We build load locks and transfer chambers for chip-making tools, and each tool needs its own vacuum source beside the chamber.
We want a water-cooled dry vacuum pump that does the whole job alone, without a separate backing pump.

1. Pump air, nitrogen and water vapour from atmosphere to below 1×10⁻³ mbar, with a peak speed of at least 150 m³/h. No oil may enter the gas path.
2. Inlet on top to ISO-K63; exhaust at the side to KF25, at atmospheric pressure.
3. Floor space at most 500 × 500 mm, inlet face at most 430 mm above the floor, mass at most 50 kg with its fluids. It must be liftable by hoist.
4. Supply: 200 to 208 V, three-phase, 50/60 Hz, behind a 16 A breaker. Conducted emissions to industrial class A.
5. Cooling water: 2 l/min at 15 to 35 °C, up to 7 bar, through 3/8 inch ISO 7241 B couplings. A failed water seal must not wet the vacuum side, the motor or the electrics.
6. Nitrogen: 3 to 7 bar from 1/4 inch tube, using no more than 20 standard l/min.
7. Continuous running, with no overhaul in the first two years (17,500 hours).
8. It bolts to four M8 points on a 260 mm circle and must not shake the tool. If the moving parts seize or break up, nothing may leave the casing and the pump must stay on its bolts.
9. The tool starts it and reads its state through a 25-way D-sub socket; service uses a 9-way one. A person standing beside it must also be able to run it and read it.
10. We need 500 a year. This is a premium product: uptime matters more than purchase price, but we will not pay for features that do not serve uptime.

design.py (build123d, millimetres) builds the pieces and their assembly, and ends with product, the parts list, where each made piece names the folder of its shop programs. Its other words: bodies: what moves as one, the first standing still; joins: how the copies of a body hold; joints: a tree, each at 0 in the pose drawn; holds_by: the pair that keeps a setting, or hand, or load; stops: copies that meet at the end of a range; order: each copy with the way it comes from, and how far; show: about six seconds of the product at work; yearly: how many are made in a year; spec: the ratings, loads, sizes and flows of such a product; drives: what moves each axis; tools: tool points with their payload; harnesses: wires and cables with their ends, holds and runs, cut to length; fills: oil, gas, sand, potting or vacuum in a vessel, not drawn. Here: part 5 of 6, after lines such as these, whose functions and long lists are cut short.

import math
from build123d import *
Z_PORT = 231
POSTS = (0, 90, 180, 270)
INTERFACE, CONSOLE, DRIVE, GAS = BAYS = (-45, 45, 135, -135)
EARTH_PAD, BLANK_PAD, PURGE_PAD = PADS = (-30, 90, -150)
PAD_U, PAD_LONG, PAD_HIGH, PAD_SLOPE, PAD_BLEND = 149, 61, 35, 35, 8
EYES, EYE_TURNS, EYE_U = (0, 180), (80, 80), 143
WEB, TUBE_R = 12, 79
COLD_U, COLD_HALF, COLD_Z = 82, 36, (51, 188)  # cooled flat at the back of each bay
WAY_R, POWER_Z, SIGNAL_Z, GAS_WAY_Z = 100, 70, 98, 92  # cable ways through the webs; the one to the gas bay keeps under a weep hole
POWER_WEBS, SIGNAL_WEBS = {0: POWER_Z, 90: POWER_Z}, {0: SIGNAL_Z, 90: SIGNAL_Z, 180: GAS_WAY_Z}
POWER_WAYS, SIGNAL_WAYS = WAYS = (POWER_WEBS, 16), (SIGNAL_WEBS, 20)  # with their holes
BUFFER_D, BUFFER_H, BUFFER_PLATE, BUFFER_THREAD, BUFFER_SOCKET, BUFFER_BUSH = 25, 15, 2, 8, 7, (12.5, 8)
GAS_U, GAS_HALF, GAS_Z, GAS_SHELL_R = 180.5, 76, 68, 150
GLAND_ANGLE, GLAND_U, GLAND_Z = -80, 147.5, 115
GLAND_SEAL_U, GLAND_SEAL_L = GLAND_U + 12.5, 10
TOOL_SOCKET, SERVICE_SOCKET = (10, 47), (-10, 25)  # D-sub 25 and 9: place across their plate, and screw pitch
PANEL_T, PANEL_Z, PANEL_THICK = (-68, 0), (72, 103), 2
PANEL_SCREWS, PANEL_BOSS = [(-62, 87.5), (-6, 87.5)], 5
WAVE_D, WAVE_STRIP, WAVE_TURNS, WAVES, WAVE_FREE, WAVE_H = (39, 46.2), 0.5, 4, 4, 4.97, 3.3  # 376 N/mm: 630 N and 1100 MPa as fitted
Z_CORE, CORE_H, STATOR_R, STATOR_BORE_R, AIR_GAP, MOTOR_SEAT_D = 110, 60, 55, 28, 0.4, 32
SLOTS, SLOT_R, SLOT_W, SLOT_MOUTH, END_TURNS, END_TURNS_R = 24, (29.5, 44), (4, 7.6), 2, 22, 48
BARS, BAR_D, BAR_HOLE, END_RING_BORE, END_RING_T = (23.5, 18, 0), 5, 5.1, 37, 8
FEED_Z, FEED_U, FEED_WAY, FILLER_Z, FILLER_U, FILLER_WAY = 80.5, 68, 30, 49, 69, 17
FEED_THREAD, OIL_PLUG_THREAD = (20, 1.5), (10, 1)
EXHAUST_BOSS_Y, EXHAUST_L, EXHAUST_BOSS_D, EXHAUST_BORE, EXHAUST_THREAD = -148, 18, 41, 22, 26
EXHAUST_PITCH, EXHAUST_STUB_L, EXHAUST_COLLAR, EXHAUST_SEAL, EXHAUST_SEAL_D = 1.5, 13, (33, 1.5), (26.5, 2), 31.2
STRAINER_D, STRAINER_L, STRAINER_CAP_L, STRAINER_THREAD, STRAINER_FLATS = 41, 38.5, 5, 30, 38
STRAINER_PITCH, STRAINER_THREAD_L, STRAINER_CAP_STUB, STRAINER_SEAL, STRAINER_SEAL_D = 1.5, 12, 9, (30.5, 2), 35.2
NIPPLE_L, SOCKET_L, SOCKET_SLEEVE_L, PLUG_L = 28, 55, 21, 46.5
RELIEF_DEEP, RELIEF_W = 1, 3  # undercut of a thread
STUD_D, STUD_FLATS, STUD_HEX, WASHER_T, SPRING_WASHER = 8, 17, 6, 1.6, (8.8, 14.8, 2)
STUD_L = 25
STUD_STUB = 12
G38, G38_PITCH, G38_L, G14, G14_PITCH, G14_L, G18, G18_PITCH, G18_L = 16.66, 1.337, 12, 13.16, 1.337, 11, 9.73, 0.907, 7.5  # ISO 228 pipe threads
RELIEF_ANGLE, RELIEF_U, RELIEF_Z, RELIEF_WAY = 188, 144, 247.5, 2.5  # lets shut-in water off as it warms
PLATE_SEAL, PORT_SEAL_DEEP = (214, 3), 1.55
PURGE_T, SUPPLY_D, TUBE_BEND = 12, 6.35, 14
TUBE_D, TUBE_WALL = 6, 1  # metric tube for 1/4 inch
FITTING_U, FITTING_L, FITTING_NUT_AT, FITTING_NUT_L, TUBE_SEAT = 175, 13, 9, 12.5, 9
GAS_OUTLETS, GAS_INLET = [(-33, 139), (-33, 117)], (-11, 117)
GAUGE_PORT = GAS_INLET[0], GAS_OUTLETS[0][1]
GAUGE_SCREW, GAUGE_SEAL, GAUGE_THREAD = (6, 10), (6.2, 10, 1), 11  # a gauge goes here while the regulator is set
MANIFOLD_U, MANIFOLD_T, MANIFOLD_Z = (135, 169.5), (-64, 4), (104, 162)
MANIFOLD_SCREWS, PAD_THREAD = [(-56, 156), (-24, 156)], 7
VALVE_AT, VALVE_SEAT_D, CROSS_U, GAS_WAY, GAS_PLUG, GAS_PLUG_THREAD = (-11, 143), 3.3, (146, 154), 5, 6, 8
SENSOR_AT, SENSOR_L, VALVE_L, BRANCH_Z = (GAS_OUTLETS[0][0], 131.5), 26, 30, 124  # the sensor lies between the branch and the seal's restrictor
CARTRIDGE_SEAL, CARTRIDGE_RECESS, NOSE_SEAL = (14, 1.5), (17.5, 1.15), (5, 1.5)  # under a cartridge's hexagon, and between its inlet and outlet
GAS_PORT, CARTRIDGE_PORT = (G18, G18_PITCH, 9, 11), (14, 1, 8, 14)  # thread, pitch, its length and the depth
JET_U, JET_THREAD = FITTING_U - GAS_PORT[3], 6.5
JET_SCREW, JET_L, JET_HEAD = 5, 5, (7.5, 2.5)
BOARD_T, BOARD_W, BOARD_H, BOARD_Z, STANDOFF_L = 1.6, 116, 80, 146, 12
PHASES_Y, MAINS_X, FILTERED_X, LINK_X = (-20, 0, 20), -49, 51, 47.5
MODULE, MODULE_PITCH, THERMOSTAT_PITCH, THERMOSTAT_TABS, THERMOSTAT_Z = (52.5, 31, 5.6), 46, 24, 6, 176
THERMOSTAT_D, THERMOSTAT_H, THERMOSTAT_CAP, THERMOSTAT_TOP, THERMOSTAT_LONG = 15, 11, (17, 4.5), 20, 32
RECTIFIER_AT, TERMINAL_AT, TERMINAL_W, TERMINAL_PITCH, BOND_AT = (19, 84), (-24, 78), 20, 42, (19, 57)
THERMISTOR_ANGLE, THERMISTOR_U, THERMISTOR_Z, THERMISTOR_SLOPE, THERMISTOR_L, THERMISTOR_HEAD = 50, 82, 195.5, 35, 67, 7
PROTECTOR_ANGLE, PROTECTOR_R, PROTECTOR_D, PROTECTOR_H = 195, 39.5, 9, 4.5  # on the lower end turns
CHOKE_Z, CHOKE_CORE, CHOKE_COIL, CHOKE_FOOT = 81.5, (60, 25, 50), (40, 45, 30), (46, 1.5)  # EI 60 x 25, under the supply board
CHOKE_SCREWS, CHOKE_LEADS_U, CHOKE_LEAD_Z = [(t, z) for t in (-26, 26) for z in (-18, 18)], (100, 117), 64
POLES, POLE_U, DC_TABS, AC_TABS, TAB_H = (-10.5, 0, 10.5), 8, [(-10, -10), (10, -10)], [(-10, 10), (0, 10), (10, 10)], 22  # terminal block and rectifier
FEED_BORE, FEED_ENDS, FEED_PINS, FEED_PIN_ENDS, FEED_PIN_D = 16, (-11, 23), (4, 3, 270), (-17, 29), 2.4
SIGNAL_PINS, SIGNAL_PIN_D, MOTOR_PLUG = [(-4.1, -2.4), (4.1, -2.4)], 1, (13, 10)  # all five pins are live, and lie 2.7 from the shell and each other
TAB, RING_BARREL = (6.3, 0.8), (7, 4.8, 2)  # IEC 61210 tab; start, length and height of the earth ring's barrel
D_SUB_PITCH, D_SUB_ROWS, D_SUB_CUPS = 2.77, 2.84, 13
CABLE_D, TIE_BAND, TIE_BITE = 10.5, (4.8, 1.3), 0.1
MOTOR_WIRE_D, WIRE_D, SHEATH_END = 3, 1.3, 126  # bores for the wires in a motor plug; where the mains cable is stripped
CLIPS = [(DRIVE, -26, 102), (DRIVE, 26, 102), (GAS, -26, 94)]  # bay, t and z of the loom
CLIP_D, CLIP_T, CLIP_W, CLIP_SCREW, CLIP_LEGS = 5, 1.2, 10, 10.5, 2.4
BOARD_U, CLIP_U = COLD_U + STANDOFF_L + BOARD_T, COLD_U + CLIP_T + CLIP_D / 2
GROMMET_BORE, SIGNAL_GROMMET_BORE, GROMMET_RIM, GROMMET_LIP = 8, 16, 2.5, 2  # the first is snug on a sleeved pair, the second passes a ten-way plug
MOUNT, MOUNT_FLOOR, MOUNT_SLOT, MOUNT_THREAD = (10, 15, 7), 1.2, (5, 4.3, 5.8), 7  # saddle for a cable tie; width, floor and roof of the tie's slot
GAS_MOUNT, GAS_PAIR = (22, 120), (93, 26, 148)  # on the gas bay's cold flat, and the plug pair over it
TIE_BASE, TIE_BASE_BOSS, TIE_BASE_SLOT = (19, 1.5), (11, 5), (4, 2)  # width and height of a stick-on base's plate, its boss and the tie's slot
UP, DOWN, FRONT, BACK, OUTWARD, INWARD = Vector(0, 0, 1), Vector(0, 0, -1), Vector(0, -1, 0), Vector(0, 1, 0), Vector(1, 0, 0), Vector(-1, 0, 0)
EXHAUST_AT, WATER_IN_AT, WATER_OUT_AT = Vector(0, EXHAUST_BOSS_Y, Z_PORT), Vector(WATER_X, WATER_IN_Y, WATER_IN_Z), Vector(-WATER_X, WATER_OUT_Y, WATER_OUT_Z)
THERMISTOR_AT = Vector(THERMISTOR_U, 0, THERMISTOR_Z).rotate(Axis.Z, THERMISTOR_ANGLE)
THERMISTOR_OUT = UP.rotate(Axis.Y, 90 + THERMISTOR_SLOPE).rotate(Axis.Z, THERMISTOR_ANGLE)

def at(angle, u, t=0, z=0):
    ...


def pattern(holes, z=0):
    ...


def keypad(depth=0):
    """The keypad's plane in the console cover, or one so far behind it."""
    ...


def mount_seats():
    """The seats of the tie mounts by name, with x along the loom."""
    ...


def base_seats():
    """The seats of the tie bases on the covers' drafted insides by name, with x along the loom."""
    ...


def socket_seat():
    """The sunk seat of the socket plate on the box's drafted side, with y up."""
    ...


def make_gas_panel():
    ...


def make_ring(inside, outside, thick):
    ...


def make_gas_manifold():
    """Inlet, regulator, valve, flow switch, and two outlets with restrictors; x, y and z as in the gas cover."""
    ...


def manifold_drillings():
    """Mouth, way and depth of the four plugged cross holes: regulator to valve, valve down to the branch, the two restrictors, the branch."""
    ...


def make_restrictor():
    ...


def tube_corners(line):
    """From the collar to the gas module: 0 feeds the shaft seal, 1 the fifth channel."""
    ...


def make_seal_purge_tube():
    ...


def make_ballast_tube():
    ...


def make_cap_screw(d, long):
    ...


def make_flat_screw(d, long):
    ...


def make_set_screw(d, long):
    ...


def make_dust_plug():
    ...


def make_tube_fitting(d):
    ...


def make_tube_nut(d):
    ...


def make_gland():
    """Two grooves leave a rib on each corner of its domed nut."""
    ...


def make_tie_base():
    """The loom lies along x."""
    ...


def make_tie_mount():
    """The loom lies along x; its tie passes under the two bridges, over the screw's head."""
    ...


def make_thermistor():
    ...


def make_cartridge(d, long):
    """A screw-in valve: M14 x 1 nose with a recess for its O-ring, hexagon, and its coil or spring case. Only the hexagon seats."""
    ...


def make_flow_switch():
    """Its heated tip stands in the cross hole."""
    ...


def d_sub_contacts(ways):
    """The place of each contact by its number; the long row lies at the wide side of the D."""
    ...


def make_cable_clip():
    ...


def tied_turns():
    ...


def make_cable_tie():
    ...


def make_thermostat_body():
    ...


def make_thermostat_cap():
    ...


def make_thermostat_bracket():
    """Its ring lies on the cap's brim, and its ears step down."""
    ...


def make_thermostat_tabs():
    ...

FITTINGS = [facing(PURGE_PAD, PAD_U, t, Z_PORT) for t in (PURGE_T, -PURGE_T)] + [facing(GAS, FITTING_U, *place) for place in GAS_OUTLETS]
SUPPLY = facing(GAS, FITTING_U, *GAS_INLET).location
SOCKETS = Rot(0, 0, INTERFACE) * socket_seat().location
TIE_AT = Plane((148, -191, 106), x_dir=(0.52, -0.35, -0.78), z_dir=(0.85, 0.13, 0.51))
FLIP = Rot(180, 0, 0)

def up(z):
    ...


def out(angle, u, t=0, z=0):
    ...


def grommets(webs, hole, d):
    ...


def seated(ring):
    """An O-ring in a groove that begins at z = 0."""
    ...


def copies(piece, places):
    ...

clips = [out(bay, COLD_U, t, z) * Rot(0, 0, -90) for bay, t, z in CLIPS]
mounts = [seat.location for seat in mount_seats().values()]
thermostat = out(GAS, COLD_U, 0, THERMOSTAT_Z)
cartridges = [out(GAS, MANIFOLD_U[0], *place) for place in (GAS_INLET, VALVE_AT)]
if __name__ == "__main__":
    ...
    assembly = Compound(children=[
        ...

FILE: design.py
        *grommets(*SIGNAL_WAYS, SIGNAL_GROMMET_BORE),  # Signal grommet
        *copies(make_tie_mount(), mounts),  # Tie mount
        *copies(make_cap_screw(3, 6), [mount * up(MOUNT_FLOOR) for mount in mounts]),  # Tie mount screw
        *copies(make_tie_base(), [seat.location for seat in base_seats().values()]),  # Tie base
        *copies(make_cable_clip(), clips),  # Cable clip
        *copies(make_cap_screw(4, 10), [clip * Pos(CLIP_SCREW, 0, CLIP_LEGS) for clip in clips]),  # Clip screw
        thermostat * make_thermostat_body(),  # Thermostat body-1
        thermostat * make_thermostat_cap(),  # Thermostat cap-1
        thermostat * make_thermostat_bracket(),  # Thermostat bracket-1
        thermostat * make_thermostat_tabs(),  # Thermostat tabs-1
        *copies(make_cap_screw(3, 6), [out(GAS, COLD_U + 0.7, s * THERMOSTAT_PITCH / 2, THERMOSTAT_Z) for s in (-1, 1)]),  # Thermostat screw
        Plane(THERMISTOR_AT, z_dir=THERMISTOR_OUT).location * make_thermistor(),  # Thermistor-1
        Rot(0, 0, GAS) * make_gas_manifold(),  # Gas manifold-1
        *copies(make_cap_screw(4, 40), [out(GAS, MANIFOLD_U[0], *place) * FLIP for place in MANIFOLD_SCREWS]),  # Manifold screw
        *copies(make_set_screw(GAS_PLUG, GAS_PLUG), [Rot(0, 0, GAS) * Plane(mouth, z_dir=-along).location for mouth, along, _ in manifold_drillings()]),  # Manifold plug
        cartridges[0] * FLIP * make_cartridge(18, 38),  # Purge regulator-1
        cartridges[1] * FLIP * make_cartridge(17, VALVE_L),  # Purge valve-1
        *copies(seated(CARTRIDGE_SEAL), cartridges),  # Cartridge O-ring
        *copies(seated(NOSE_SEAL), [place * up(CARTRIDGE_PORT[3]) * FLIP for place in cartridges]),  # Cartridge nose O-ring
        out(GAS, MANIFOLD_U[0], *SENSOR_AT) * FLIP * make_flow_switch(),  # Purge flow switch-1
        *copies(make_restrictor(), [out(GAS, JET_U, *place) for place in GAS_OUTLETS]),  # Restrictor
        out(GAS, FITTING_U, *GAUGE_PORT) * make_ring(*GAUGE_SEAL),  # Gauge port sealing ring-1
        out(GAS, FITTING_U + GAUGE_SEAL[2], *GAUGE_PORT) * make_cap_screw(*GAUGE_SCREW),  # Gauge port screw-1
        out(GAS, GAS_U - PANEL_THICK, 0, PANEL_Z[0]) * make_gas_panel(),  # Gas panel-1
        *copies(make_flat_screw(3, 8), [out(GAS, GAS_U, *place) for place in PANEL_SCREWS]),  # Panel screw
        *copies(make_tube_fitting(TUBE_D), [seat.location for seat in FITTINGS]),  # Tube fitting
        *copies(make_tube_nut(TUBE_D), [seat.location * up(FITTING_NUT_AT) for seat in FITTINGS]),  # Tube nut
        Pos(tube_corners(0)[0]) * make_seal_purge_tube(),  # Seal purge tube-1
        Pos(tube_corners(1)[0]) * make_ballast_tube(),  # Ballast tube-1
        SUPPLY * make_tube_fitting(SUPPLY_D),  # Supply fitting-1
        SUPPLY * up(FITTING_NUT_AT) * make_tube_nut(SUPPLY_D),  # Supply nut-1
        SUPPLY * up(FITTING_NUT_AT + FITTING_NUT_L) * make_dust_plug(),  # Dust plug-1
        out(GLAND_ANGLE, GLAND_U, 0, GLAND_Z) * make_gland(),  # Cable gland-1
        out(GLAND_ANGLE, GLAND_SEAL_U, 0, GLAND_Z) * make_ring(CABLE_D, 14, GLAND_SEAL_L),  # Cable gland seal-1
        TIE_AT.location * make_cable_tie(),  # Cable tie-1
    ])


def made(name, material, finish, *threads):
    return {name: {"folder": name.lower().replace(" ", "_"), "material": material, "finish": finish, **({"threads": list(threads)} if threads else {})}}


def bought(name, sold_as, material, finish, grams, *threads, **more):
    return {name: {"bought": sold_as, "material": material, "finish": finish, "grams": grams, **({"threads": list(threads)} if threads else {}), **more}}


def thread(male, d, pitch, start, end):
    """A thread between two points, or between two heights on the piece's axis."""
    start, end = ([0, 0, p] if isinstance(p, (int, float)) else list(p) for p in (start, end))
    return {"male": male, "d": d, "pitch": pitch, "from": start, "to": end}


def each(name, count, first=1):
    return [f"{name}-{k}" for k in range(first, first + count)]


def put(names, way=None, travel=30, **more):
    names = [names if names[0] == "@" or names[-1].isdigit() else names + "-1"] if isinstance(names, str) else names
    return {"put": names, **({"from": list(way), "travel": travel} if way else {}), **more}


def group(name, *steps):
    return {"group": name, "steps": list(steps)}


def stick_base(k, bay):
    seat = list(base_seats().values())[k - 1]
    return put(f"Tie base-{k}", path=[list(seat.z_dir * 4), list(OUT[bay] * -90)])


def header(board, ref, **more):
    """A header or terminal of a board."""
    return {"board": board + " board-1", "ref": ref, **more}


def wire_end(on, by, place, way, **more):
    return {"on": on, "by": by, "at": place, "out": way, **more}


def breakout(place, way):
    return {"at": place, "along": Vector(way).normalized()}


def led(bay, *places):
    """The places (u, t, z) that a run is led through in that bay."""
    return [at(bay, *place) for place in places]


def run(*via, **more):
    return {"via": list(via), **more}


def tied(seat, d):
    """A tie round a loom of that diameter, on a mount of the body or a base in a cover."""
    piece, seats, high = ("Tie mount", mount_seats(), MOUNT[2]) if seat in mount_seats() else ("Tie base", base_seats(), TIE_BASE_BOSS[1])
    return {"tie": f"{piece}-{list(seats).index(seat) + 1}", **breakout(seats[seat].offset(high + d / 2).origin, seats[seat].x_dir)}


def clipped(k):
    bay, t, z = CLIPS[k - 1]
    return {"by": f"Cable clip-{k}", **breakout(at(bay, CLIP_U, t, z), at(bay, 0, 1)), "after": f"Clip screw-{k}"}


def gripped(k):
    """In the snug grommet of a power way."""
    return {"by": f"Grommet-{k}", **breakout(*led(POSTS[k - 1], (WAY_R, 0, POWER_Z), (0, 1)))}


def through(web):
    """Through a web's signal grommet, anticlockwise."""
    return led(web, *[(WAY_R, side * WEB / 2, SIGNAL_WEBS[web]) for side in (-1, 1)])


def pole(side, z):
    """A clamp of the mains terminal block: the cable's at the left, the filter's at the right."""
    return wire_end("Mains terminal block-1", "ferrule", at(INTERFACE, COLD_U + POLE_U, TERMINAL_AT[0] + side * TERMINAL_W / 2, TERMINAL_AT[1] + z), at(INTERFACE, 0, side))


def rectifier_tab(tab, **more):
    """A fully insulated receptacle on a tab of the rectifier."""
    return wire_end("Rectifier-1", "spade 6.3", at(INTERFACE, COLD_U + TAB_H, RECTIFIER_AT[0] + tab[0], RECTIFIER_AT[1] + tab[1]), OUT[INTERFACE], row=at(INTERFACE, 0, 1), **more)


def choke_lead(u):
    return wire_end("Link choke coil-1", "lead", at(CONSOLE, u, -CHOKE_COIL[0] / 2, CHOKE_LEAD_Z), at(CONSOLE, 0, -1))


def motor_plug(k):
    """The back of the plug inside the motor's room (1) or in the drive bay (2)."""
    side = (-1, 1)[k - 1]
    u = FEED_U + FEED_ENDS[k - 1] + side * MOTOR_PLUG[1]
    pins = {name: at(DRIVE, u, t, FEED_Z + z) for name, (t, z, *_) in zip(("V", "U", "W", "P1", "P2"), pattern(FEED_PINS) + SIGNAL_PINS)}
    return wire_end("Feedthrough insulator-1", "push-pull", at(DRIVE, u, 0, FEED_Z), OUT[DRIVE] * side, drawn=f"Motor plug-{k}", pins=pins, amps=16, mm2=2.5)


def gas_pair(way, mate):
    """One half of the latching pair at which the gas module parts from the pump."""
    return {"by": "Micro-Fit 2x2", "at": at(GAS, *GAS_PAIR), "out": way, "row": at(GAS, 0, 1), "mates": mate}


def socket_leads(name, socket, ways, ref, lines, amps, long, *way):
    """From a header of the interface board to the cups of a D-sub socket, where each joint has a shrink sleeve."""
    seat = SOCKETS * Pos(socket[0], 0) * FLIP * up(D_SUB_CUPS)
    cups = {str(pin): (seat * Pos(d_sub_contacts(ways)[pin])).position for _, pin, _ in lines}
    return {
        "name": name + " leads", "after": "Socket plate nut-1",
        "ends": {"board": header("Interface", ref), "cups": wire_end(name + "-1", "solder", sum(cups.values(), Vector()) / len(cups), -SOCKETS_OUT, pins=cups)},
        "runs": [run("board", long, *led(INTERFACE, *way), "cups", cover="twisted")],
        "wires": [[net, f"board.{k}", f"cups.{pin}", f"{SUPPLY_WIRE} {colour}", amps] for k, (net, pin, colour) in enumerate(lines, 1)],
    }


def pin_to_pin(first, second, size, nets):
    return [[net, f"{first}.{pin}", f"{second}.{pin}", f"{size} {colour}", amps] for pin, (net, colour, amps) in enumerate(nets, 1)]


ALLOY, CAST, ROTOR_ALLOY, STAINLESS = "aluminium 6061-T6", "aluminium A356", "aluminium 2618", "stainless steel 316"
BLASTED, BRIGHT, HARD_ANODISED, STEEL = "#b0b0b2 aluminium", "polished aluminium", "#6f7068 aluminium", "stainless steel"
STRIPPERS = [f"{n} stripper" for n in ("First", "Second", "Third", "Fourth", "Fifth", "Sixth")]
UPPER, LOWER = "angular contact bearing 7005, 25 x 47 x 12, 25 deg, P4, matched set of three, 150 N preload", "angular contact bearing 7303, 17 x 47 x 14, 25 deg, P4"
PLUG, SOCKET = "quick coupling plug ISO 7241 B 3/8, G1/4, with sprung poppet", "quick coupling socket ISO 7241 B 3/8, G1/4, with sprung sleeve"
WAVE_SPRING = f"nested wave spring washer for a 47 bore, {WAVE_D[1]} x {WAVE_D[0]}, {WAVES} waves, {WAVE_TURNS} turns of {WAVE_STRIP}, free height {WAVE_FREE}, 630 N at {WAVE_H}"
GLAND = "short cable gland M20 x 1.5, cable 7 to 12 mm, nylon, IP68"
CHOKE = "DC link choke 2 mH 12 A, EI 60 x 25, with foot and leads"
FEEDTHROUGH = "hermetic feedthrough M20 x 1.5 with seal, 3 x 16 A, 500 V, and two signal pins"
BUFFER, THERMOSTAT = "rubber buffer 25 x 15, type E, one plate with tapped hole M8", "bimetal disc thermostat, 75 C, opens when hot, 10 A"
FITTING_THREADS, NUT_THREAD = (thread(True, G18, G18_PITCH, 0, -G18_L), thread(True, 11.1, 1.27, 7, FITTING_L)), thread(False, 11.1, 1.27, 0, 6)
OUT = {angle: at(angle, 1) for angle in (*BAYS, *PADS, *EYES, GLAND_ANGLE, RELIEF_ANGLE)}
KEYS_OUT, SOCKETS_OUT = keypad().z_dir.rotate(Axis.Z, CONSOLE), socket_seat().z_dir.rotate(Axis.Z, INTERFACE)

# Wiring. Power keeps to the lower ways through the webs, signals to the upper ones. A loom to a cover is tied on both sides of a loop
# that lets the cover stand off for a hand. Only the mains cable lies outside
LINES, LINE_AMPS, LINK_AMPS, MOTOR_AMPS = (1, 2, 3), 10.2, 11, 12
POWER_WIRE, MOTOR_WIRE, SUPPLY_WIRE, SIGNAL_WIRE, SENSOR_WIRE = "2.5 mm2 600 V", "2.5 mm2 PTFE", "AWG24", "AWG26", "AWG24 PTFE"
SERVICE_LOOP = 150
MAINS_TURNS = [  # each turn of the coil, from the tie round to the tie: its length and its way
    [400, (171, -178, 120), (201, -159, 115), (229, -137, 87), (235, -125, 50), (218, -135, 19), (186, -165, 7), (153, -182, 9), (126, -186, 28), (120, -183, 62)],
    [345, (178, -176, 108), (211, -161, 84), (224, -152, 45), (208, -162, 14), (169, -189, 6), (135, -198, 12), (116, -195, 39), (125, -194, 75)],
    [328, (181, -188, 100), (210, -187, 91), (226, -190, 66), (218, -193, 35), (189, -195, 15), (147, -202, 20), (118, -206, 46), (113, -201, 73), (128, -194, 96)],
    [345, (179, -193, 113), (208, -194, 109), (236, -195, 87), (243, -202, 48), (222, -219, 15), (183, -231, 6), (149, -227, 16), (135, -212, 49), (141, -205, 89)]]
MAINS_END, MAINS_WAY, FREE_CORES = Vector(190, -206, 185), (1, 0, 2), [(206, -193, 218), (214, -196, 212), (222, -188, 199), (210, -209, 205)]
MAINS_CORES = [(f"MAINS{k}", "black", LINE_AMPS) for k in LINES] + [("PE", "green-yellow", 0)]

# The interface cover slides along the cable with its gland slack, which is tightened last. The earth core is the longest, and lets go last.
MAINS_CABLE = {
    "name": "Mains cable", "after": "Earth screw-1",
    "ends": {
        "inner": {"by": "strip", **breakout(at(GLAND_ANGLE, SHEATH_END, 0, GLAND_Z), -OUT[GLAND_ANGLE])},
        "outer": {"by": "strip", **breakout(MAINS_END, MAINS_WAY)},
        **{f"in{k}": pole(-1, z) for k, z in zip(LINES, POLES[::-1])},
        "in4": wire_end("Body-1", "ring M4", at(INTERFACE, COLD_U + RING_BARREL[2], BOND_AT[0] - sum(RING_BARREL[:2]), BOND_AT[1]), at(INTERFACE, 0, -1), drawn="Earth ring terminal-1"),
        **{f"free{k}": {"by": "open", "at": place, "out": (MAINS_END - place).normalized()} for k, place in enumerate(FREE_CORES, 1)}},
    "holds": {
        "cores": tied("mains", 9),
        "gland": {"by": "Cable gland seal-1", **breakout(at(GLAND_ANGLE, GLAND_SEAL_U + GLAND_SEAL_L / 2, 0, GLAND_Z), OUT[GLAND_ANGLE]), "after": "Cover screw-1"},
        **{f"coil{k}": {"by": "Cable tie-1", **breakout(TIE_AT.from_local_coords(place), TIE_AT.z_dir), "after": "Cable tie-1"} for k, place in enumerate(tied_turns())}},
    "runs": [
        run("inner", 35, "cores"), *[run("cores", long, f"in{k}") for k, long in zip(LINES, (32, 38, 47))],
        run("cores", 135, *led(INTERFACE, (86, -60, 66), (100, -48, 54), (106, -30, 54), (92, -14, 55)), "in4"),
        run("inner", 39, "gland", 146, (41, -193, 114), (63, -206, 111), (96, -205, 109), "coil0"), *[run(f"coil{k}", *turn, f"coil{k + 1}") for k, turn in enumerate(MAINS_TURNS)],
        run("coil4", 92, (168, -202, 143), "outer"), *[run("outer", long, f"free{k}") for k, long in enumerate((41, 40, 43, 30), 1)]],
    "cables": [{"kind": "4x2.5 grey cable", "d": CABLE_D, "from": "outer", "to": "inner", "cores": [[net, str(k), str(k), colour, amps] for k, (net, colour, amps) in enumerate(MAINS_CORES, 1)]}],
    "wires": [[net, f"{strip}.{k}", f"{end}{k}.1", f"2.5 mm2 {colour}", amps] for strip, end in (("inner", "in"), ("outer", "free")) for k, (net, colour, amps) in enumerate(MAINS_CORES, 1)],
}
FILTER_INPUT = {
    "name": "Filter input", "after": "Board screw-1",
    "ends": {**{f"block{k}": pole(1, z) for k, z in zip(LINES, POLES[::-1])}, **{f"filter{k}": header("Filter", f"J{k}") for k in LINES}},
    "holds": {"low": breakout(*led(INTERFACE, (121, -11, 93), (3, -3, 3))), "high": breakout(*led(INTERFACE, (131, -32, 118), (0, -2, 3)))},
    "runs": [*[run(f"block{k}", long, at(INTERFACE, 103, 0, TERMINAL_AT[1] + z), "low") for k, z, long in zip(LINES, POLES[::-1], (44, 48, 54))], run("low", 36, "high", cover="ties"),
             *[run("high", long, f"filter{k}") for k, long in zip(LINES, (32, 48, 69))]],
    "wires": [[f"MAINS{k}", f"block{k}.1", f"filter{k}.1", f"{POWER_WIRE} black", LINE_AMPS] for k in LINES],
}
FILTER_OUTPUT = {
    "name": "Filter output", "after": "Board screw-1",
    "ends": {**{f"filter{k}": header("Filter", f"J{k + 3}") for k in LINES}, **{f"tab{k}": rectifier_tab(tab) for k, tab in zip(LINES, AC_TABS[::-1])}},
    "holds": {"waist": breakout(*led(INTERFACE, (132, 35, 115), (0, -2, -3)))},
    "runs": [run(f"filter{k}", above, "waist", below, f"tab{k}") for k, above, below in zip(LINES, (34, 51, 75), (31, 36, 43))],
    "wires": [[f"FILTERED{k}", f"filter{k}.1", f"tab{k}.1", f"{POWER_WIRE} black", LINE_AMPS] for k in LINES],
}
# The choke's first lead is threaded through the sleeve in the grommet, and then gets its receptacle
RECTIFIER_LINK = {
    "name": "Rectifier link", "after": "Board screw-5",
    "ends": {"minus": rectifier_tab(DC_TABS[0]), "plus": rectifier_tab(DC_TABS[1], fitted_in_place=True), "supply": header("Supply", "J1"),
             "start": choke_lead(CHOKE_LEADS_U[0]), "finish": choke_lead(CHOKE_LEADS_U[1])},
    "holds": {"pair": breakout(at(INTERFACE, 108, 52, 72), -OUT[INTERFACE]), "web": gripped(1),
              "part": breakout(*led(CONSOLE, (88, -55, POWER_Z), (3, 2))), "meet": breakout(at(CONSOLE, 123, -LINK_X, 92), UP)},
    "runs": [run("minus", 75, *led(INTERFACE, (132, 22, 74), (132, 44, 73)), "pair"), run("plus", 44, at(INTERFACE, 126, 40, 74), "pair"),
             run("pair", 45, "web", 24, "part", cover="sleeve"), run("part", 41, "start"), run("part", 50, at(CONSOLE, 110, -50, 73), "meet"), run("finish", 44, "meet"),
             run("meet", 48, at(CONSOLE, 128, -LINK_X, 117), "supply", cover="ties")],
    "wires": [["LINK-", "minus.1", "supply.2", f"{POWER_WIRE} blue", LINK_AMPS], ["BRIDGE+", "plus.1", "start.1", f"{POWER_WIRE} red", LINK_AMPS],
              ["RECTIFIED", "finish.1", "supply.1", f"{POWER_WIRE} red", LINK_AMPS]],
}
INVERTER_LINK = {
    "name": "Inverter link", "after": "Board screw-9",
    "ends": {"supply": header("Supply", "J2"), "inverter": header("Inverter", "J1")},
    "holds": {"web": gripped(2)},
    "runs": [run("supply", 120, *led(CONSOLE, (128, LINK_X, 115), (120, LINK_X, 88), (96, 50, 72)), "web",
                 122, *led(DRIVE, (96, -50, 72), (120, -LINK_X, 88), (128, -LINK_X, 118)), "inverter", cover="twisted sleeve")],
    "wires": pin_to_pin("supply", "inverter", POWER_WIRE, [("LINK+", "red", LINK_AMPS), ("LINK->GND", "blue", LINK_AMPS)]),
}
# The protector's pair is live, and goes with the phases; all five wires are PTFE for 600 V, which bears the oil and the winding's heat
MOTOR_PHASES = [("U", 3, "brown"), ("V", 2, "black"), ("W", 1, "grey")]
MOTOR_LOOM = {
    "name": "Motor loom", "after": "Motor plug-2",
    "ends": {"plug": motor_plug(2), "bridge": header("Inverter", "J2"), "protector": header("Inverter", "J4")},
    "runs": [run("plug", 75, *led(DRIVE, (120, 1, 82), (132, 4, 100)), "bridge", cover="ties"), run("plug", 120, *led(DRIVE, (113, -10, 84), (114, -21, 115), (114, -21, 160)), "protector", cover="twisted")],
    "wires": [*[[phase, f"bridge.{pin}", f"plug.{phase}", f"{MOTOR_WIRE} {colour}", MOTOR_AMPS] for phase, pin, colour in MOTOR_PHASES],
              *[[net, f"protector.{k}", f"plug.P{k}", f"{SENSOR_WIRE} white", 0.005] for k, net in enumerate(("WINDING_HOT", "GND"), 1)]],
}
# The leads are laced to the end turns, clear of the rotor
STATOR_LEADS = {
    "name": "Stator leads", "after": "Motor plug-1",
    "ends": {"plug": motor_plug(1),
             "winding": wire_end("Motor winding-1", "lead", at(50, PROTECTOR_R, 0, Z_CORE - END_TURNS), at(50, 0, 1, -1).normalized(), row=at(50, 1), pitch=2.7),
             "protector": wire_end("Winding protector-1", "lead", at(PROTECTOR_ANGLE, PROTECTOR_R, -PROTECTOR_D / 2, Z_CORE - END_TURNS - PROTECTOR_H / 2), at(PROTECTOR_ANGLE, 0, -1), row=at(PROTECTOR_ANGLE, 1), pitch=2)},
    "holds": {"lacing": {"by": "tape", "on": "Motor winding-1", **breakout(at(85, PROTECTOR_R, 0, Z_CORE - END_TURNS - 3), at(85, 0, 1))}},
    "runs": [run("winding", 26, "lacing", 43, at(115, 35, 0, 82), "plug"), run("protector", 48, at(155, 36, 0, 81), "plug", cover="twisted")],
    "wires": [*[[phase, f"plug.{phase}", f"winding.{pin}", f"{MOTOR_WIRE} {colour}", MOTOR_AMPS] for phase, pin, colour in MOTOR_PHASES],
              *[[net, f"plug.P{k}", f"protector.{k}", f"{SENSOR_WIRE} white", 0.005] for k, net in enumerate(("WINDING_HOT", "GND"), 1)]],
}
CONTROL_SUPPLY = {
    "name": "Control supply", "after": "Board screw-5",
    "ends": {"supply": header("Supply", "J3"), "control": header("Control", "J1")},
    "runs": [run("supply", SERVICE_LOOP, *led(CONSOLE, (122, -45, 167), (136, -22, 162), (152, -12, 150), (156, -35, 142), (158, -56, 150)), "control", cover="twisted")],
    "wires": pin_to_pin("supply", "control", SUPPLY_WIRE, [("+24V", "red", 0.9), ("GND", "black", 0.9)]),
}

THERMISTOR_LEAD = {
    "name": "Thermistor lead", "after": "Thermistor-1",
    "ends": {"probe": wire_end("Thermistor-1", "lead", THERMISTOR_AT + THERMISTOR_OUT * THERMISTOR_HEAD, THERMISTOR_OUT, row=at(THERMISTOR_ANGLE, 0, 1), pitch=1.2), "control": header("Control", "J3")},
    "holds": {"web": tied("thermistor", 2), "cover": tied("console roof", 2)},
    "runs": [run("probe", 70, *led(CONSOLE, (90, 16, 190), (88, 35, 190), (80, 54, 182)), "web", SERVICE_LOOP, *led(CONSOLE, (99, 68, 187), (112, 50, 186), (114, 10, 184), (124, -8, 184), (138, -2, 184)), "cover",
                 85, *led(CONSOLE, (139, 36, 178), (138, 36, 160), (146, 25, 156)), "control", cover="twisted")],
    "wires": pin_to_pin("probe", "control", SENSOR_WIRE, [("BEARING", "white", 0.001), ("GND", "white", 0.001)]),
}
# This loom and the next are threaded from the console bay, and tied before the boards go in
INTERFACE_LOOM = {
    "name": "Interface loom", "after": "Tie mount screw-7",
    "ends": {"control": header("Control", "J5"), "interface": header("Interface", "J1")},
    "holds": {"roof": tied("interface roof", 4.5), "web": tied("interface", 4.5), "console": tied("console left", 4.5), "floor": tied("floor left", 4.5)},
    "runs": [run("interface", 90, *led(INTERFACE, (153, 30, 139), (146, 16, 152), (143, 16, 174)), "roof",
                 SERVICE_LOOP, *led(INTERFACE, (150, 56, 175), (148, 61, 153), (130, 63, 158), (112, 66, 180), (93, 66, 174)), "web", 105, *through(0), "console",
                 SERVICE_LOOP, *led(CONSOLE, (90, -67, 165), (104, -68, 181), (120, -68, 172), (124, -67, 145), (130, -65, 125)), "floor", 60, at(CONSOLE, 163, -57, 124), "control", cover="grey sleeve")],
    "wires": pin_to_pin("control", "interface", SIGNAL_WIRE, [
        ("GND", "black", 0.15), ("+5V", "red", 0.3), ("GND", "black", 0.15), ("SERVICE_TX>TX", "white", 0.01), ("SERVICE_RX>RX", "grey", 0.01),
        ("START", "brown", 0.01), ("PURGE", "blue", 0.01), ("RUNNING", "violet", 0.01), ("WARNING", "orange", 0.01), ("ALARM", "pink", 0.01)]),
}
DRIVE_LOOM = {
    "name": "Drive and gas loom", "after": "Tie mount screw-7",
    "ends": {"drive": header("Control", "J4"), "gas": header("Control", "J2"), "inverter": header("Inverter", "J3", after="Board screw-9"),
             **{f"thermostat{k}": wire_end("Thermostat tabs-1", "flag 6.3", at(GAS, COLD_U + THERMOSTAT_TOP, side * THERMOSTAT_TABS, THERMOSTAT_Z), DOWN, row=OUT[GAS], after="Thermostat screw-1")
                for k, side in enumerate((-1, 1), 1)},
             "module": gas_pair(DOWN, "Gas module leads.loom")},
    "holds": {"floor": tied("floor right", 5.5), "console": tied("console right", 5.5), "fork": breakout(*led(90, (WAY_R, 10, SIGNAL_Z), (0, 1))), "web": tied("inverter", 3),
              **{f"clip{k}": clipped(k) for k in (1, 2, 3)}, "flat": tied("gas", 5), "tabs": breakout(at(GAS, 100, 6, 155), UP)},
    "runs": [run("drive", 55, "floor", cover="twisted"), run("gas", 55, "floor", cover="twisted"),
             run("floor", SERVICE_LOOP, *led(CONSOLE, (132, 66, 126), (134, 68, 148), (126, 69, 168), (106, 68, 170), (91, 67, 156)), "console", 55, through(90)[0], "fork", cover="grey sleeve"),
             run("fork", 45, "web", 65, *led(DRIVE, (96, -68, 158), (114, -62, 161)), "inverter", cover="twisted grey sleeve"),
             run("fork", 42, "clip1", 52.5, "clip2", 101, *through(180), "clip3", 67, at(GAS, 89, 8, 97), "flat", cover="grey sleeve"),
             run("flat", 22, "module"), run("flat", 43, "tabs", cover="twisted"), run("tabs", 23, "thermostat1"), run("tabs", 18, "thermostat2")],
    "wires": [*pin_to_pin("drive", "inverter", SIGNAL_WIRE, [
                  ("LINK_ENABLE", "violet", 0.01), ("GND>LINK_RETURN", "black", 0.01), ("LINK_TO", "white", 0.01), ("GND>LINK_RETURN", "black", 0.01), ("DRIVE_RX>LINK_FROM", "grey", 0.01)]),
              ["ENABLE", "gas.1", "thermostat1.1", f"{SUPPLY_WIRE} brown", 0.01], ["PERMIT", "gas.2", "thermostat2.1", f"{SUPPLY_WIRE} brown", 0.01],
              ["+24V", "gas.3", "module.1", f"{SUPPLY_WIRE} red", 0.15], ["VALVE_RETURN", "gas.4", "module.2", f"{SUPPLY_WIRE} blue", 0.09],
              ["FLOW", "gas.5", "module.3", f"{SUPPLY_WIRE} white", 0.01], ["GND", "gas.6", "module.4", f"{SUPPLY_WIRE} black", 0.06]],
}
# Valve and flow switch share their 24 V by a crimp splice, so that each contact takes one wire
GAS_LEADS = {
    "name": "Gas module leads", "after": "Purge valve-1",
    "ends": {"valve": wire_end("Purge valve-1", "lead", at(GAS, MANIFOLD_U[0] - VALVE_L, *VALVE_AT), -OUT[GAS], row=at(GAS, 0, 1), pitch=3),
             "switch": wire_end("Purge flow switch-1", "lead", at(GAS, MANIFOLD_U[0] - SENSOR_L, *SENSOR_AT), -OUT[GAS], row=UP, pitch=2),
             "splice": {"by": "splice", **breakout(at(GAS, 130, 20, 124), at(GAS, 0.3, 1))},
             "loom": gas_pair(UP, "Drive and gas loom.module")},
    "holds": {"regulator": {"tie": "Purge regulator-1", **breakout(at(GAS, 110, -2.5, 124), OUT[GAS])}},
    "runs": [run("valve", 37, at(GAS, 95, -7, 135), "regulator", cover="twisted"), run("switch", 60, *led(GAS, (96, -26, 131), (91, -12, 128)), "regulator", cover="twisted"),
             run("regulator", 34, "splice", 135, *led(GAS, (138, 48, 135), (128, 52, 165), (105, 34, 178)), "loom", cover="grey sleeve")],
    "wires": [["+24V", "loom.1", "splice.1", f"{SUPPLY_WIRE} red", 0.15], ["+24V", "splice.1", "valve.1", f"{SUPPLY_WIRE} red", 0.09], ["+24V", "splice.1", "switch.1", f"{SUPPLY_WIRE} brown", 0.06],
              ["VALVE_RETURN", "loom.2", "valve.2", f"{SUPPLY_WIRE} black", 0.09], ["FLOW", "loom.3", "switch.2", f"{SUPPLY_WIRE} black", 0.01], ["GND", "loom.4", "switch.3", f"{SUPPLY_WIRE} blue", 0.06]],
}
# Each signal to the tool has a pair of facing contacts, 5 and 18 to 9 and 22. The service socket is wired as a DCE of TIA-574
TOOL_LINES = [(name + side, first + 13 * row, colour) for name, first, colour in (("START", 5, "brown"), ("PURGE", 6, "blue"), ("RUNNING", 7, "violet"), ("WARNING", 8, "orange"), ("ALARM", 9, "pink"))
              for row, side in enumerate(("_A", "_B"))]
SERVICE_LINES = [("TXD", 2, "white"), ("RXD", 3, "grey"), ("GND", 5, "black")]
TOOL_LEADS = socket_leads("Tool socket", TOOL_SOCKET, 25, "J2", TOOL_LINES, 0.5, 85, (150, -2, 105), (145, 25, 109))
SERVICE_LEADS = socket_leads("Service socket", SERVICE_SOCKET, 9, "J3", SERVICE_LINES, 0.01, 55, (158, 24, 105))
HARNESSES = [MAINS_CABLE, FILTER_INPUT, FILTER_OUTPUT, RECTIFIER_LINK, INVERTER_LINK, MOTOR_LOOM, STATOR_LEADS,
             CONTROL_SUPPLY, THERMISTOR_LEAD, INTERFACE_LOOM, DRIVE_LOOM, GAS_LEADS, TOOL_LEADS, SERVICE_LEADS]

product = {
    "name": "Water-cooled single-shaft dry vacuum pump",
    "yearly": 500,
    "pieces": {
        **made("Body", CAST, "#8c8d91 aluminium",
               thread(False, EXHAUST_THREAD, EXHAUST_PITCH, EXHAUST_AT + BACK * PORT_SEAL_DEEP, EXHAUST_AT + BACK * (EXHAUST_STUB_L + 2)),
               thread(False, G38, G38_PITCH, WATER_IN_AT + BACK * PORT_SEAL_DEEP, WATER_IN_AT + BACK * (G38_L + 2)),
               thread(False, STUD_D, 1.25, at(EARTH_PAD, PAD_U, 0, Z_PORT), at(EARTH_PAD, PAD_U - STUD_STUB - 2, 0, Z_PORT))),
        **made("Gallery lid", "aluminium 5052-H32", "aluminium"),
        **made("Foot", "mild steel S235", "blackened steel"),
        **made("Buffer cap", "stainless steel 303", STEEL),
        **made("Buffer stop", "stainless steel 303", STEEL),
        **made("Upper housing", ALLOY, BRIGHT),
        **made("Inlet neck", ALLOY, BRIGHT),
        **made("Interface cover", CAST, BLASTED),
        **made("Console cover", CAST, BLASTED),
        **made("Drive cover", CAST, BLASTED),
        **made("Gas cover", CAST, BLASTED),
        **made("Cover gasket", "rubber EPDM", "black rubber"),
        **made("Connector tray", "stainless steel 304", STEEL),
        **made("Socket plate", "stainless steel 304", STEEL),
        **made("Gas panel", "stainless steel 304", STEEL),
        **made("Fascia", "acrylic", "#c3cdd1 plastic"),
        **made("Key mat", "silicone", "dark grey rubber"),
        **made("Inner drag stator", ALLOY, "aluminium"),
        **made("Middle drag stator", ALLOY, "aluminium"),
        **made("Outer drag stator", ALLOY, "aluminium"),
        **made("Inlet screen", STAINLESS, STEEL),
        **made("Channel plate", ALLOY, HARD_ANODISED),
        **{k: v for name in STRIPPERS for k, v in made(name, ALLOY, HARD_ANODISED).items()},
        **made("Rotor disc", ROTOR_ALLOY, "aluminium"),
        **made("Rotor drum", ROTOR_ALLOY, "aluminium"),
        **made("Shaft", "alloy steel 42CrMo4", "ground steel"),
        **made("Rotor washer", "stainless steel 420", STEEL),
        **made("Rotor shim", STAINLESS, STEEL),
        **made("Bearing shim", STAINLESS, STEEL),
        **made("Seal sleeve", "stainless steel 420", "ground steel"),
        **made("Seal housing", "bronze CuSn12", "bronze"),
        **made("Oil return sleeve", ALLOY, "aluminium"),
        **made("Oil flinger", "stainless steel 420", STEEL),
        **made("Balance ring", "stainless steel 303", STEEL),
        **made("Bearing plate", ALLOY, "aluminium"),
        **made("Spring retainer", "alloy steel 42CrMo4", "bright steel"),
        **made("Oil nozzle", "stainless steel 303", STEEL),
        **made("Oil cup", ALLOY, "aluminium"),
        **made("Sump plate", ALLOY, "aluminium"),
        **made("Motor sleeve", ALLOY, "aluminium"),
        **made("Motor stator core", "electrical steel M270-35A", "dark grey steel"),
        **made("Slot liner", "aramid paper", "#e6dcc0 plastic"),
        **made("Slot wedge", "pultruded GRP", "#b9b27a plastic"),
        **made("Motor winding", "copper winding", "copper"),
        **made("Motor rotor core", "electrical steel M270-35A", "dark grey steel"),
        **made("Cage bar", "copper ETP", "copper"),
        **made("Cage ring", "copper CuCr1Zr", "copper"),
        **made("Exhaust stub", STAINLESS, STEEL, thread(True, EXHAUST_THREAD, EXHAUST_PITCH, -RELIEF_W, -EXHAUST_STUB_L)),
        **made("Strainer body", STAINLESS, STEEL, thread(True, G38, G38_PITCH, -RELIEF_W, -G38_L), thread(False, STRAINER_THREAD, STRAINER_PITCH, STRAINER_L - PORT_SEAL_DEEP, STRAINER_L - STRAINER_THREAD_L)),
        **made("Strainer cap", STAINLESS, STEEL, thread(True, STRAINER_THREAD, STRAINER_PITCH, -RELIEF_W, -STRAINER_CAP_STUB)),
        **made("Earth stud", "stainless steel 303", STEEL, thread(True, STUD_D, 1.25, -RELIEF_W, -STUD_STUB), thread(True, STUD_D, 1.25, STUD_HEX + 2, STUD_L)),
        **made("Gas manifold", ALLOY, "aluminium", *[thread(False, JET_SCREW, 0.8, (JET_U, *place), (JET_U - JET_THREAD, *place)) for place in GAS_OUTLETS]),
        **made("Restrictor", "stainless steel 303", STEEL, thread(True, JET_SCREW, 0.8, 0, -JET_L)),
        **made("Seal purge tube", STAINLESS, STEEL),
        **made("Ballast tube", STAINLESS, STEEL),
        **{k: v for name in ("Filter", "Supply", "Inverter", "Control", "Interface") for k, v in made(name + " board", "FR4", "green").items()},
        **{name: {"bought": size, "finish": STEEL} for name, size in {
            "Foot screw": "ISO10642 M8x25", "Housing screw": "ISO4762 M6x35", "Plate dowel": "ISO2338 5x16", "Rotor nut": "ISO4035 M16x1.5", "Seal housing screw": "ISO4762 M4x10", "Bearing plate screw": "ISO4762 M4x16",
            "Retainer screw": "ISO4762 M4x16", "Sump screw": "ISO4762 M5x12", "Sleeve screw": "ISO4762 M6x12", "Earth washer": "ISO7089 M8", "Earth nut": "ISO4032 M8",
            "Cover screw": "ISO4762 M5x12", "Tray screw": "ISO7380 M4x8", "Clip screw": "ISO4762 M4x10", "Tie mount screw": "ISO4762 M3x6", "Board screw": "ISO4762 M3x6", "Module screw": "ISO4762 M3x12",
            "Rectifier screw": "ISO4762 M4x16", "Terminal screw": "ISO4762 M3x10", "Earth screw": "ISO4762 M4x8", "Thermostat screw": "ISO4762 M3x6", "Manifold screw": "ISO4762 M4x40",
            "Manifold plug": "ISO4026 M6x6", "Seal housing plug": "ISO4026 M3x3", "Panel screw": "ISO10642 M3x8", "Inner plate screw": "ISO4762 M5x35",
            "Choke screw": "ISO4762 M4x10", "Socket plate screw": "ISO4762 M3x10", "Socket plate nut": "ISO4032 M3", "Buffer cap screw": "ISO10642 M8x20", "Gauge port screw": "ISO4762 M6x10"}.items()},
        **{name: {"bought": size + ", vented, stainless A4", "finish": STEEL} for name, size in {
            "Middle stator screw": "ISO10642 M3x10", "Inner stator screw": "ISO10642 M4x12", "Screen screw": "ISO4762 M3x6", "Plate screw": "ISO4762 M5x30", "Drum screw": "ISO4762 M4x8", "Trim screw": "ISO4026 M4x5"}.items()},
        **{name + " O-ring": {"bought": "ORING " + size, "material": "rubber FKM"} for name, size in {
            "Housing": "250x3", "Drum": "195x2", "Hub": "21.5x3", "Plate": "214x3", "Purge": "2.5x1.5", "Seal housing": "47.5x1.5", "Sump": "135x3", "Lower guard": "137x3", "Lower jacket": "135x3",
            "Upper jacket": "115x3", "Upper guard": "113x3", "Exhaust": "26.5x2", "Water port": "17.5x2", "Water plug": "14x2", "Strainer cap": "30.5x2", "Cartridge": "14x1.5", "Cartridge nose": "5x1.5"}.items()},
        **bought("Buffer rubber", BUFFER, "rubber, 55 shore a", "black", 6.8, flexible=True),
        **bought("Buffer socket plate", BUFFER, "zinc steel", "zinc steel", 10.4, thread(False, BUFFER_THREAD, 1.25, BUFFER_H, BUFFER_H - BUFFER_SOCKET)),
        **bought("Buffer retaining ring", "internal constant-section retaining ring for a 27 bore, 28.4 x 23 x 1.2", "stainless spring steel 301", STEEL, 2, flexible=True),
        **bought("Lifting eye", "eye bolt DIN580 M8, 140 kg, steel C15E, zinc-plated", "forged steel C15E", "dark grey steel", 47, thread(True, 8, 1.25, -13, 0)),
        **bought("Eye shim", "shim washer DIN 988 8 x 14 x 0.2", "spring steel", "bright steel", 0.16),
        **bought("Rotor key", "parallel key DIN6885 A 4 x 4 x 16", "steel C45", "bright steel", 2),
        **bought("Upper bearing outer ring", UPPER, "bearing steel 100Cr6", "ground steel", 35),
        **bought("Upper bearing inner ring", UPPER, "bearing steel 100Cr6", "ground steel", 43),
        **bought("Lower bearing outer ring", LOWER, "bearing steel 100Cr6", "ground steel", 52),
        **bought("Lower bearing inner ring", LOWER, "bearing steel 100Cr6", "ground steel", 61),
        **bought("Bearing lock nut", "precision lock nut M17 x 1, 28 x 10, radial screws", "alloy steel 42CrMo4", "blackened steel", 29, thread(False, 17, 1, 0, 10)),
        **bought("Wave washer", WAVE_SPRING, "spring steel", "bright steel", 7.6, flexible=True),
        **bought("Stator snap ring", "round wire snap ring DIN 7993 B110, in a bore 110, wire 3.2", "spring steel", "bright steel", 20.5, flexible=True),
        **bought("Oil filter", "sintered bronze filter cup 8 x 6, 40 um", "sintered bronze", "bronze", 1),
        **bought("Oil plug", "screw plug DIN908 M10x1, steel, hexagon socket 5", "mild steel S235", "zinc steel", 7.3, thread(True, *OIL_PLUG_THREAD, -1.5, -8)),
        **bought("Plug sealing ring", "flat sealing ring DIN 7603 10 x 13.5 x 1, copper, for M10", "copper", "copper", 0.5),
        **bought("Gauge port sealing ring", "flat sealing ring DIN 7603 6 x 10 x 1, aluminium, for M6", "aluminium", "aluminium", 0.13),
        **bought("Motor feedthrough", FEEDTHROUGH, STAINLESS, STEEL, 68, thread(True, *FEED_THREAD, 0, FEED_ENDS[0])),
        **bought("Feedthrough insulator", FEEDTHROUGH, "cast epoxy", "black plastic", 10),
        **bought("Feedthrough pin", FEEDTHROUGH, "copper", "copper", 1.9),
        **bought("Feedthrough signal pin", FEEDTHROUGH, "copper", "copper", 0.3),
        **bought("Winding protector", "bimetal winding protector 9 x 4.5, 150 C, opens when hot, double insulated, with leads", "steel in aramid", "#e6dcc0 plastic", 1.5),
        **bought("Water strainer", "mesh thimble strainer 16 x 17, 300 um", STAINLESS, STEEL, 3),
        **bought("Water relief valve", "press-in relief valve insert 5.5 x 7.5, water, opens at 10 bar", STAINLESS, STEEL, 1.2),
        **bought("Water plug", PLUG, STAINLESS, STEEL, 95, thread(True, G14, G14_PITCH, 0, -G14_L)),
        **bought("Water plug poppet", PLUG, STAINLESS, STEEL, 8),
        **bought("Water nipple", "long hexagon reducing nipple, R3/8 to R1/4", STAINLESS, STEEL, 86, thread(True, G38, G38_PITCH, 0, -G38_L), thread(True, G14, G14_PITCH, NIPPLE_L, NIPPLE_L + G14_L)),
        **bought("Water socket", SOCKET, STAINLESS, STEEL, 125, thread(False, G14, G14_PITCH, 0, G14_L + 2)),
        **bought("Water socket seal", SOCKET, "rubber FKM", "black rubber", 0.7),
        **bought("Water socket poppet", SOCKET, STAINLESS, STEEL, 8),
        **bought("Water socket sleeve", SOCKET, STAINLESS, STEEL, 55),
        **bought("Tube fitting", "compression fitting body, 6 mm tube to G1/8 with seal", STAINLESS, STEEL, 14, *FITTING_THREADS),
        **bought("Tube nut", "compression nut with ferrules, 6 mm tube", STAINLESS, STEEL, 10, NUT_THREAD),
        **bought("Supply fitting", "compression fitting body, 1/4 inch tube to G1/8 with seal", STAINLESS, STEEL, 14, *FITTING_THREADS),
        **bought("Supply nut", "compression nut with ferrules, 1/4 inch tube", STAINLESS, STEEL, 10, NUT_THREAD),
        **bought("Dust plug", "protective plug for 1/4 inch tube fitting", "LDPE", "red plastic", 0.4),
        **bought("Purge regulator", "cartridge pressure regulator M14 x 1, nitrogen, 7 bar in, 1.5 bar out", "brass", "brass", 70, thread(True, 14, 1, 0, -7)),
        **bought("Purge valve", "cartridge solenoid valve 2/2 M14 x 1, 24 V 2 W, closed at rest, with leads", STAINLESS, "black plastic", 50, thread(True, 14, 1, 0, -7)),
        **bought("Purge flow switch", "miniature thermal flow switch G1/8 with seal and leads, 24 V, NPN, closes over 2 l/min of nitrogen", STAINLESS, STEEL, 22, thread(True, G18, G18_PITCH, 0, -G18_L)),
        **bought("Purge check valve", "press-in check valve insert 5.5 x 7.5, opens at 0.07 bar", STAINLESS, STEEL, 1.2),
        **bought("Cable gland", GLAND, "PA6", "#8d96a3 plastic", 10, thread(True, 20, 1.5, 0, -8)),
        **bought("Cable gland seal", GLAND, "rubber", "black rubber", 1),
        **bought("Cable tie", "cable tie 4.8 x 200, nylon, 220 N", "PA6", "black plastic", 1.2, flexible=True),
        **bought("Tool socket", "D-sub socket, 25 ways, M3 inserts", "steel and PBT", "zinc steel", 14, *[thread(False, 3, 0.5, (0, s * TOOL_SOCKET[1] / 2, 0), (0, s * TOOL_SOCKET[1] / 2, 5)) for s in (-1, 1)]),
        **bought("Service socket", "D-sub socket, 9 ways, M3 inserts", "steel and PBT", "zinc steel", 7, *[thread(False, 3, 0.5, (0, s * SERVICE_SOCKET[1] / 2, 0), (0, s * SERVICE_SOCKET[1] / 2, 5)) for s in (-1, 1)]),
        **bought("Jack post", "D-sub jack post M3, 5 across flats, 4.5 + 6", "brass", "nickel", 1, thread(True, 3, 0.5, 0, -6)),
        **bought("Motor plug", "round push-on plug with sprung crimp sockets for three 2.4 mm and two 1 mm pins", "tinned brass in PPS", "black plastic", 3.5),
        **bought("Cable clip", "nylon P-clip 5 mm, 10 wide, M4, black", "PA6", "black plastic", 0.6, flexible=True),
        **bought("Tie mount", "screw-down cable tie mount 15 x 10 x 7, M3, for ties to 4.8 wide, heat-stabilised nylon", "PA6 V0", "black plastic", 0.7),
        **bought("Tie base", "stick-on cable tie base 19 x 19, for ties to 3.6 wide, acrylic foam adhesive for rough faces, 105 C", "PA6 V0", "black plastic", 0.9),
        **bought("Earth spring washer", "spring lock washer M8, DIN 127 B, 8.1 x 14.8 x 2", "spring steel", "zinc steel", 1.6),
        **bought("Display", "chip-on-glass LCD 16 x 2 with backlight, 64 x 19, 5 V", "glass", "#4b5e48 plastic", 14),
        **bought("Light pipe", "round light pipe 3 x 5", "PC", "dark grey plastic", 0.05),
        **bought("Standoff", "male-female hexagon standoff M3 x 12 + 6, 5.5 across flats, brass", "brass", "brass", 2.7, thread(True, 3, 0.5, -0.75, -6), thread(False, 3, 0.5, STANDOFF_L, 6)),
        **bought("Power module", "three-phase IGBT power module with drivers, 600 V 30 A, 52.5 x 31", "epoxy and copper", "black plastic", 21),
        **bought("Rectifier", "three-phase bridge rectifier 800 V 35 A, 28.5 square", "epoxy and aluminium", "black plastic", 20),
        **bought("Filter choke", "three-phase common-mode choke 3 x 2 mH 15 A, nanocrystalline ring core, lying, 42 x 42 x 27", "enamelled wire on a cased core", "copper", 85),
        **bought("Link choke", CHOKE, "electrical steel", "dark grey steel", 470),
        **bought("Link choke coil", CHOKE, "enamelled wire on a PA6 bobbin, taped", "#d9b23a plastic", 150),
        **bought("Mains terminal block", "terminal block 3 poles, 4 mm2, 450 V 32 A", "PA6", "light grey plastic", 25),
        **bought("Earth ring terminal", "crimp ring terminal M4, bare, 1.5-2.5 mm2", "copper, tinned", "tin", 0.7),
        **bought("Earth lock washer", "serrated lock washer DIN6798 A M4", "spring steel", "zinc steel", 0.1),
        **bought("Grommet", "rubber grommet for a 16 mm hole, 16 x 8, 12 mm wall", "rubber", "black rubber", 3.5, flexible=True),
        **bought("Signal grommet", "rubber grommet for a 20 mm hole, 20 x 16, 12 mm wall", "rubber", "black rubber", 3, flexible=True),
        **bought("Thermostat body", THERMOSTAT, "phenolic", "black plastic", 2.4),
        **bought("Thermostat cap", THERMOSTAT, "aluminium", "aluminium", 0.8),
        **bought("Thermostat bracket", THERMOSTAT, "zinc steel", "zinc steel", 1.5),
        **bought("Thermostat tabs", THERMOSTAT, "tinned brass", "tin", 1.4),
        **bought("Thermistor", "screw-in NTC thermistor M4, 10 k, with PTFE leads", "brass", "brass", 3, thread(True, 4, 0.7, 0, -6)),
    },
    "bodies": {
        "frame": ["Body-1"],
        "rotor": ["Shaft-1", "Rotor disc-1", "Rotor drum-1", "Drum O-ring-1", "Hub O-ring-1", *each("Drum screw", 8), *each("Trim screw", 3), "Rotor key-1", "Rotor washer-1", *each("Rotor nut", 2), "Rotor shim-1", "Seal sleeve-1",
                  *each("Upper bearing inner ring", 3), "Lower bearing inner ring-1", "Bearing lock nut-1", "Oil nozzle-1", "Oil filter-1", "Oil flinger-1", "Balance ring-1",
                  "Motor rotor core-1", *each("Cage bar", BARS[1]), *each("Cage ring", 2)],
        "socket sleeve": ["Water socket sleeve-1"],
        "plug poppet": ["Water plug poppet-1"],
        "socket poppet": ["Water socket poppet-1"],
    },
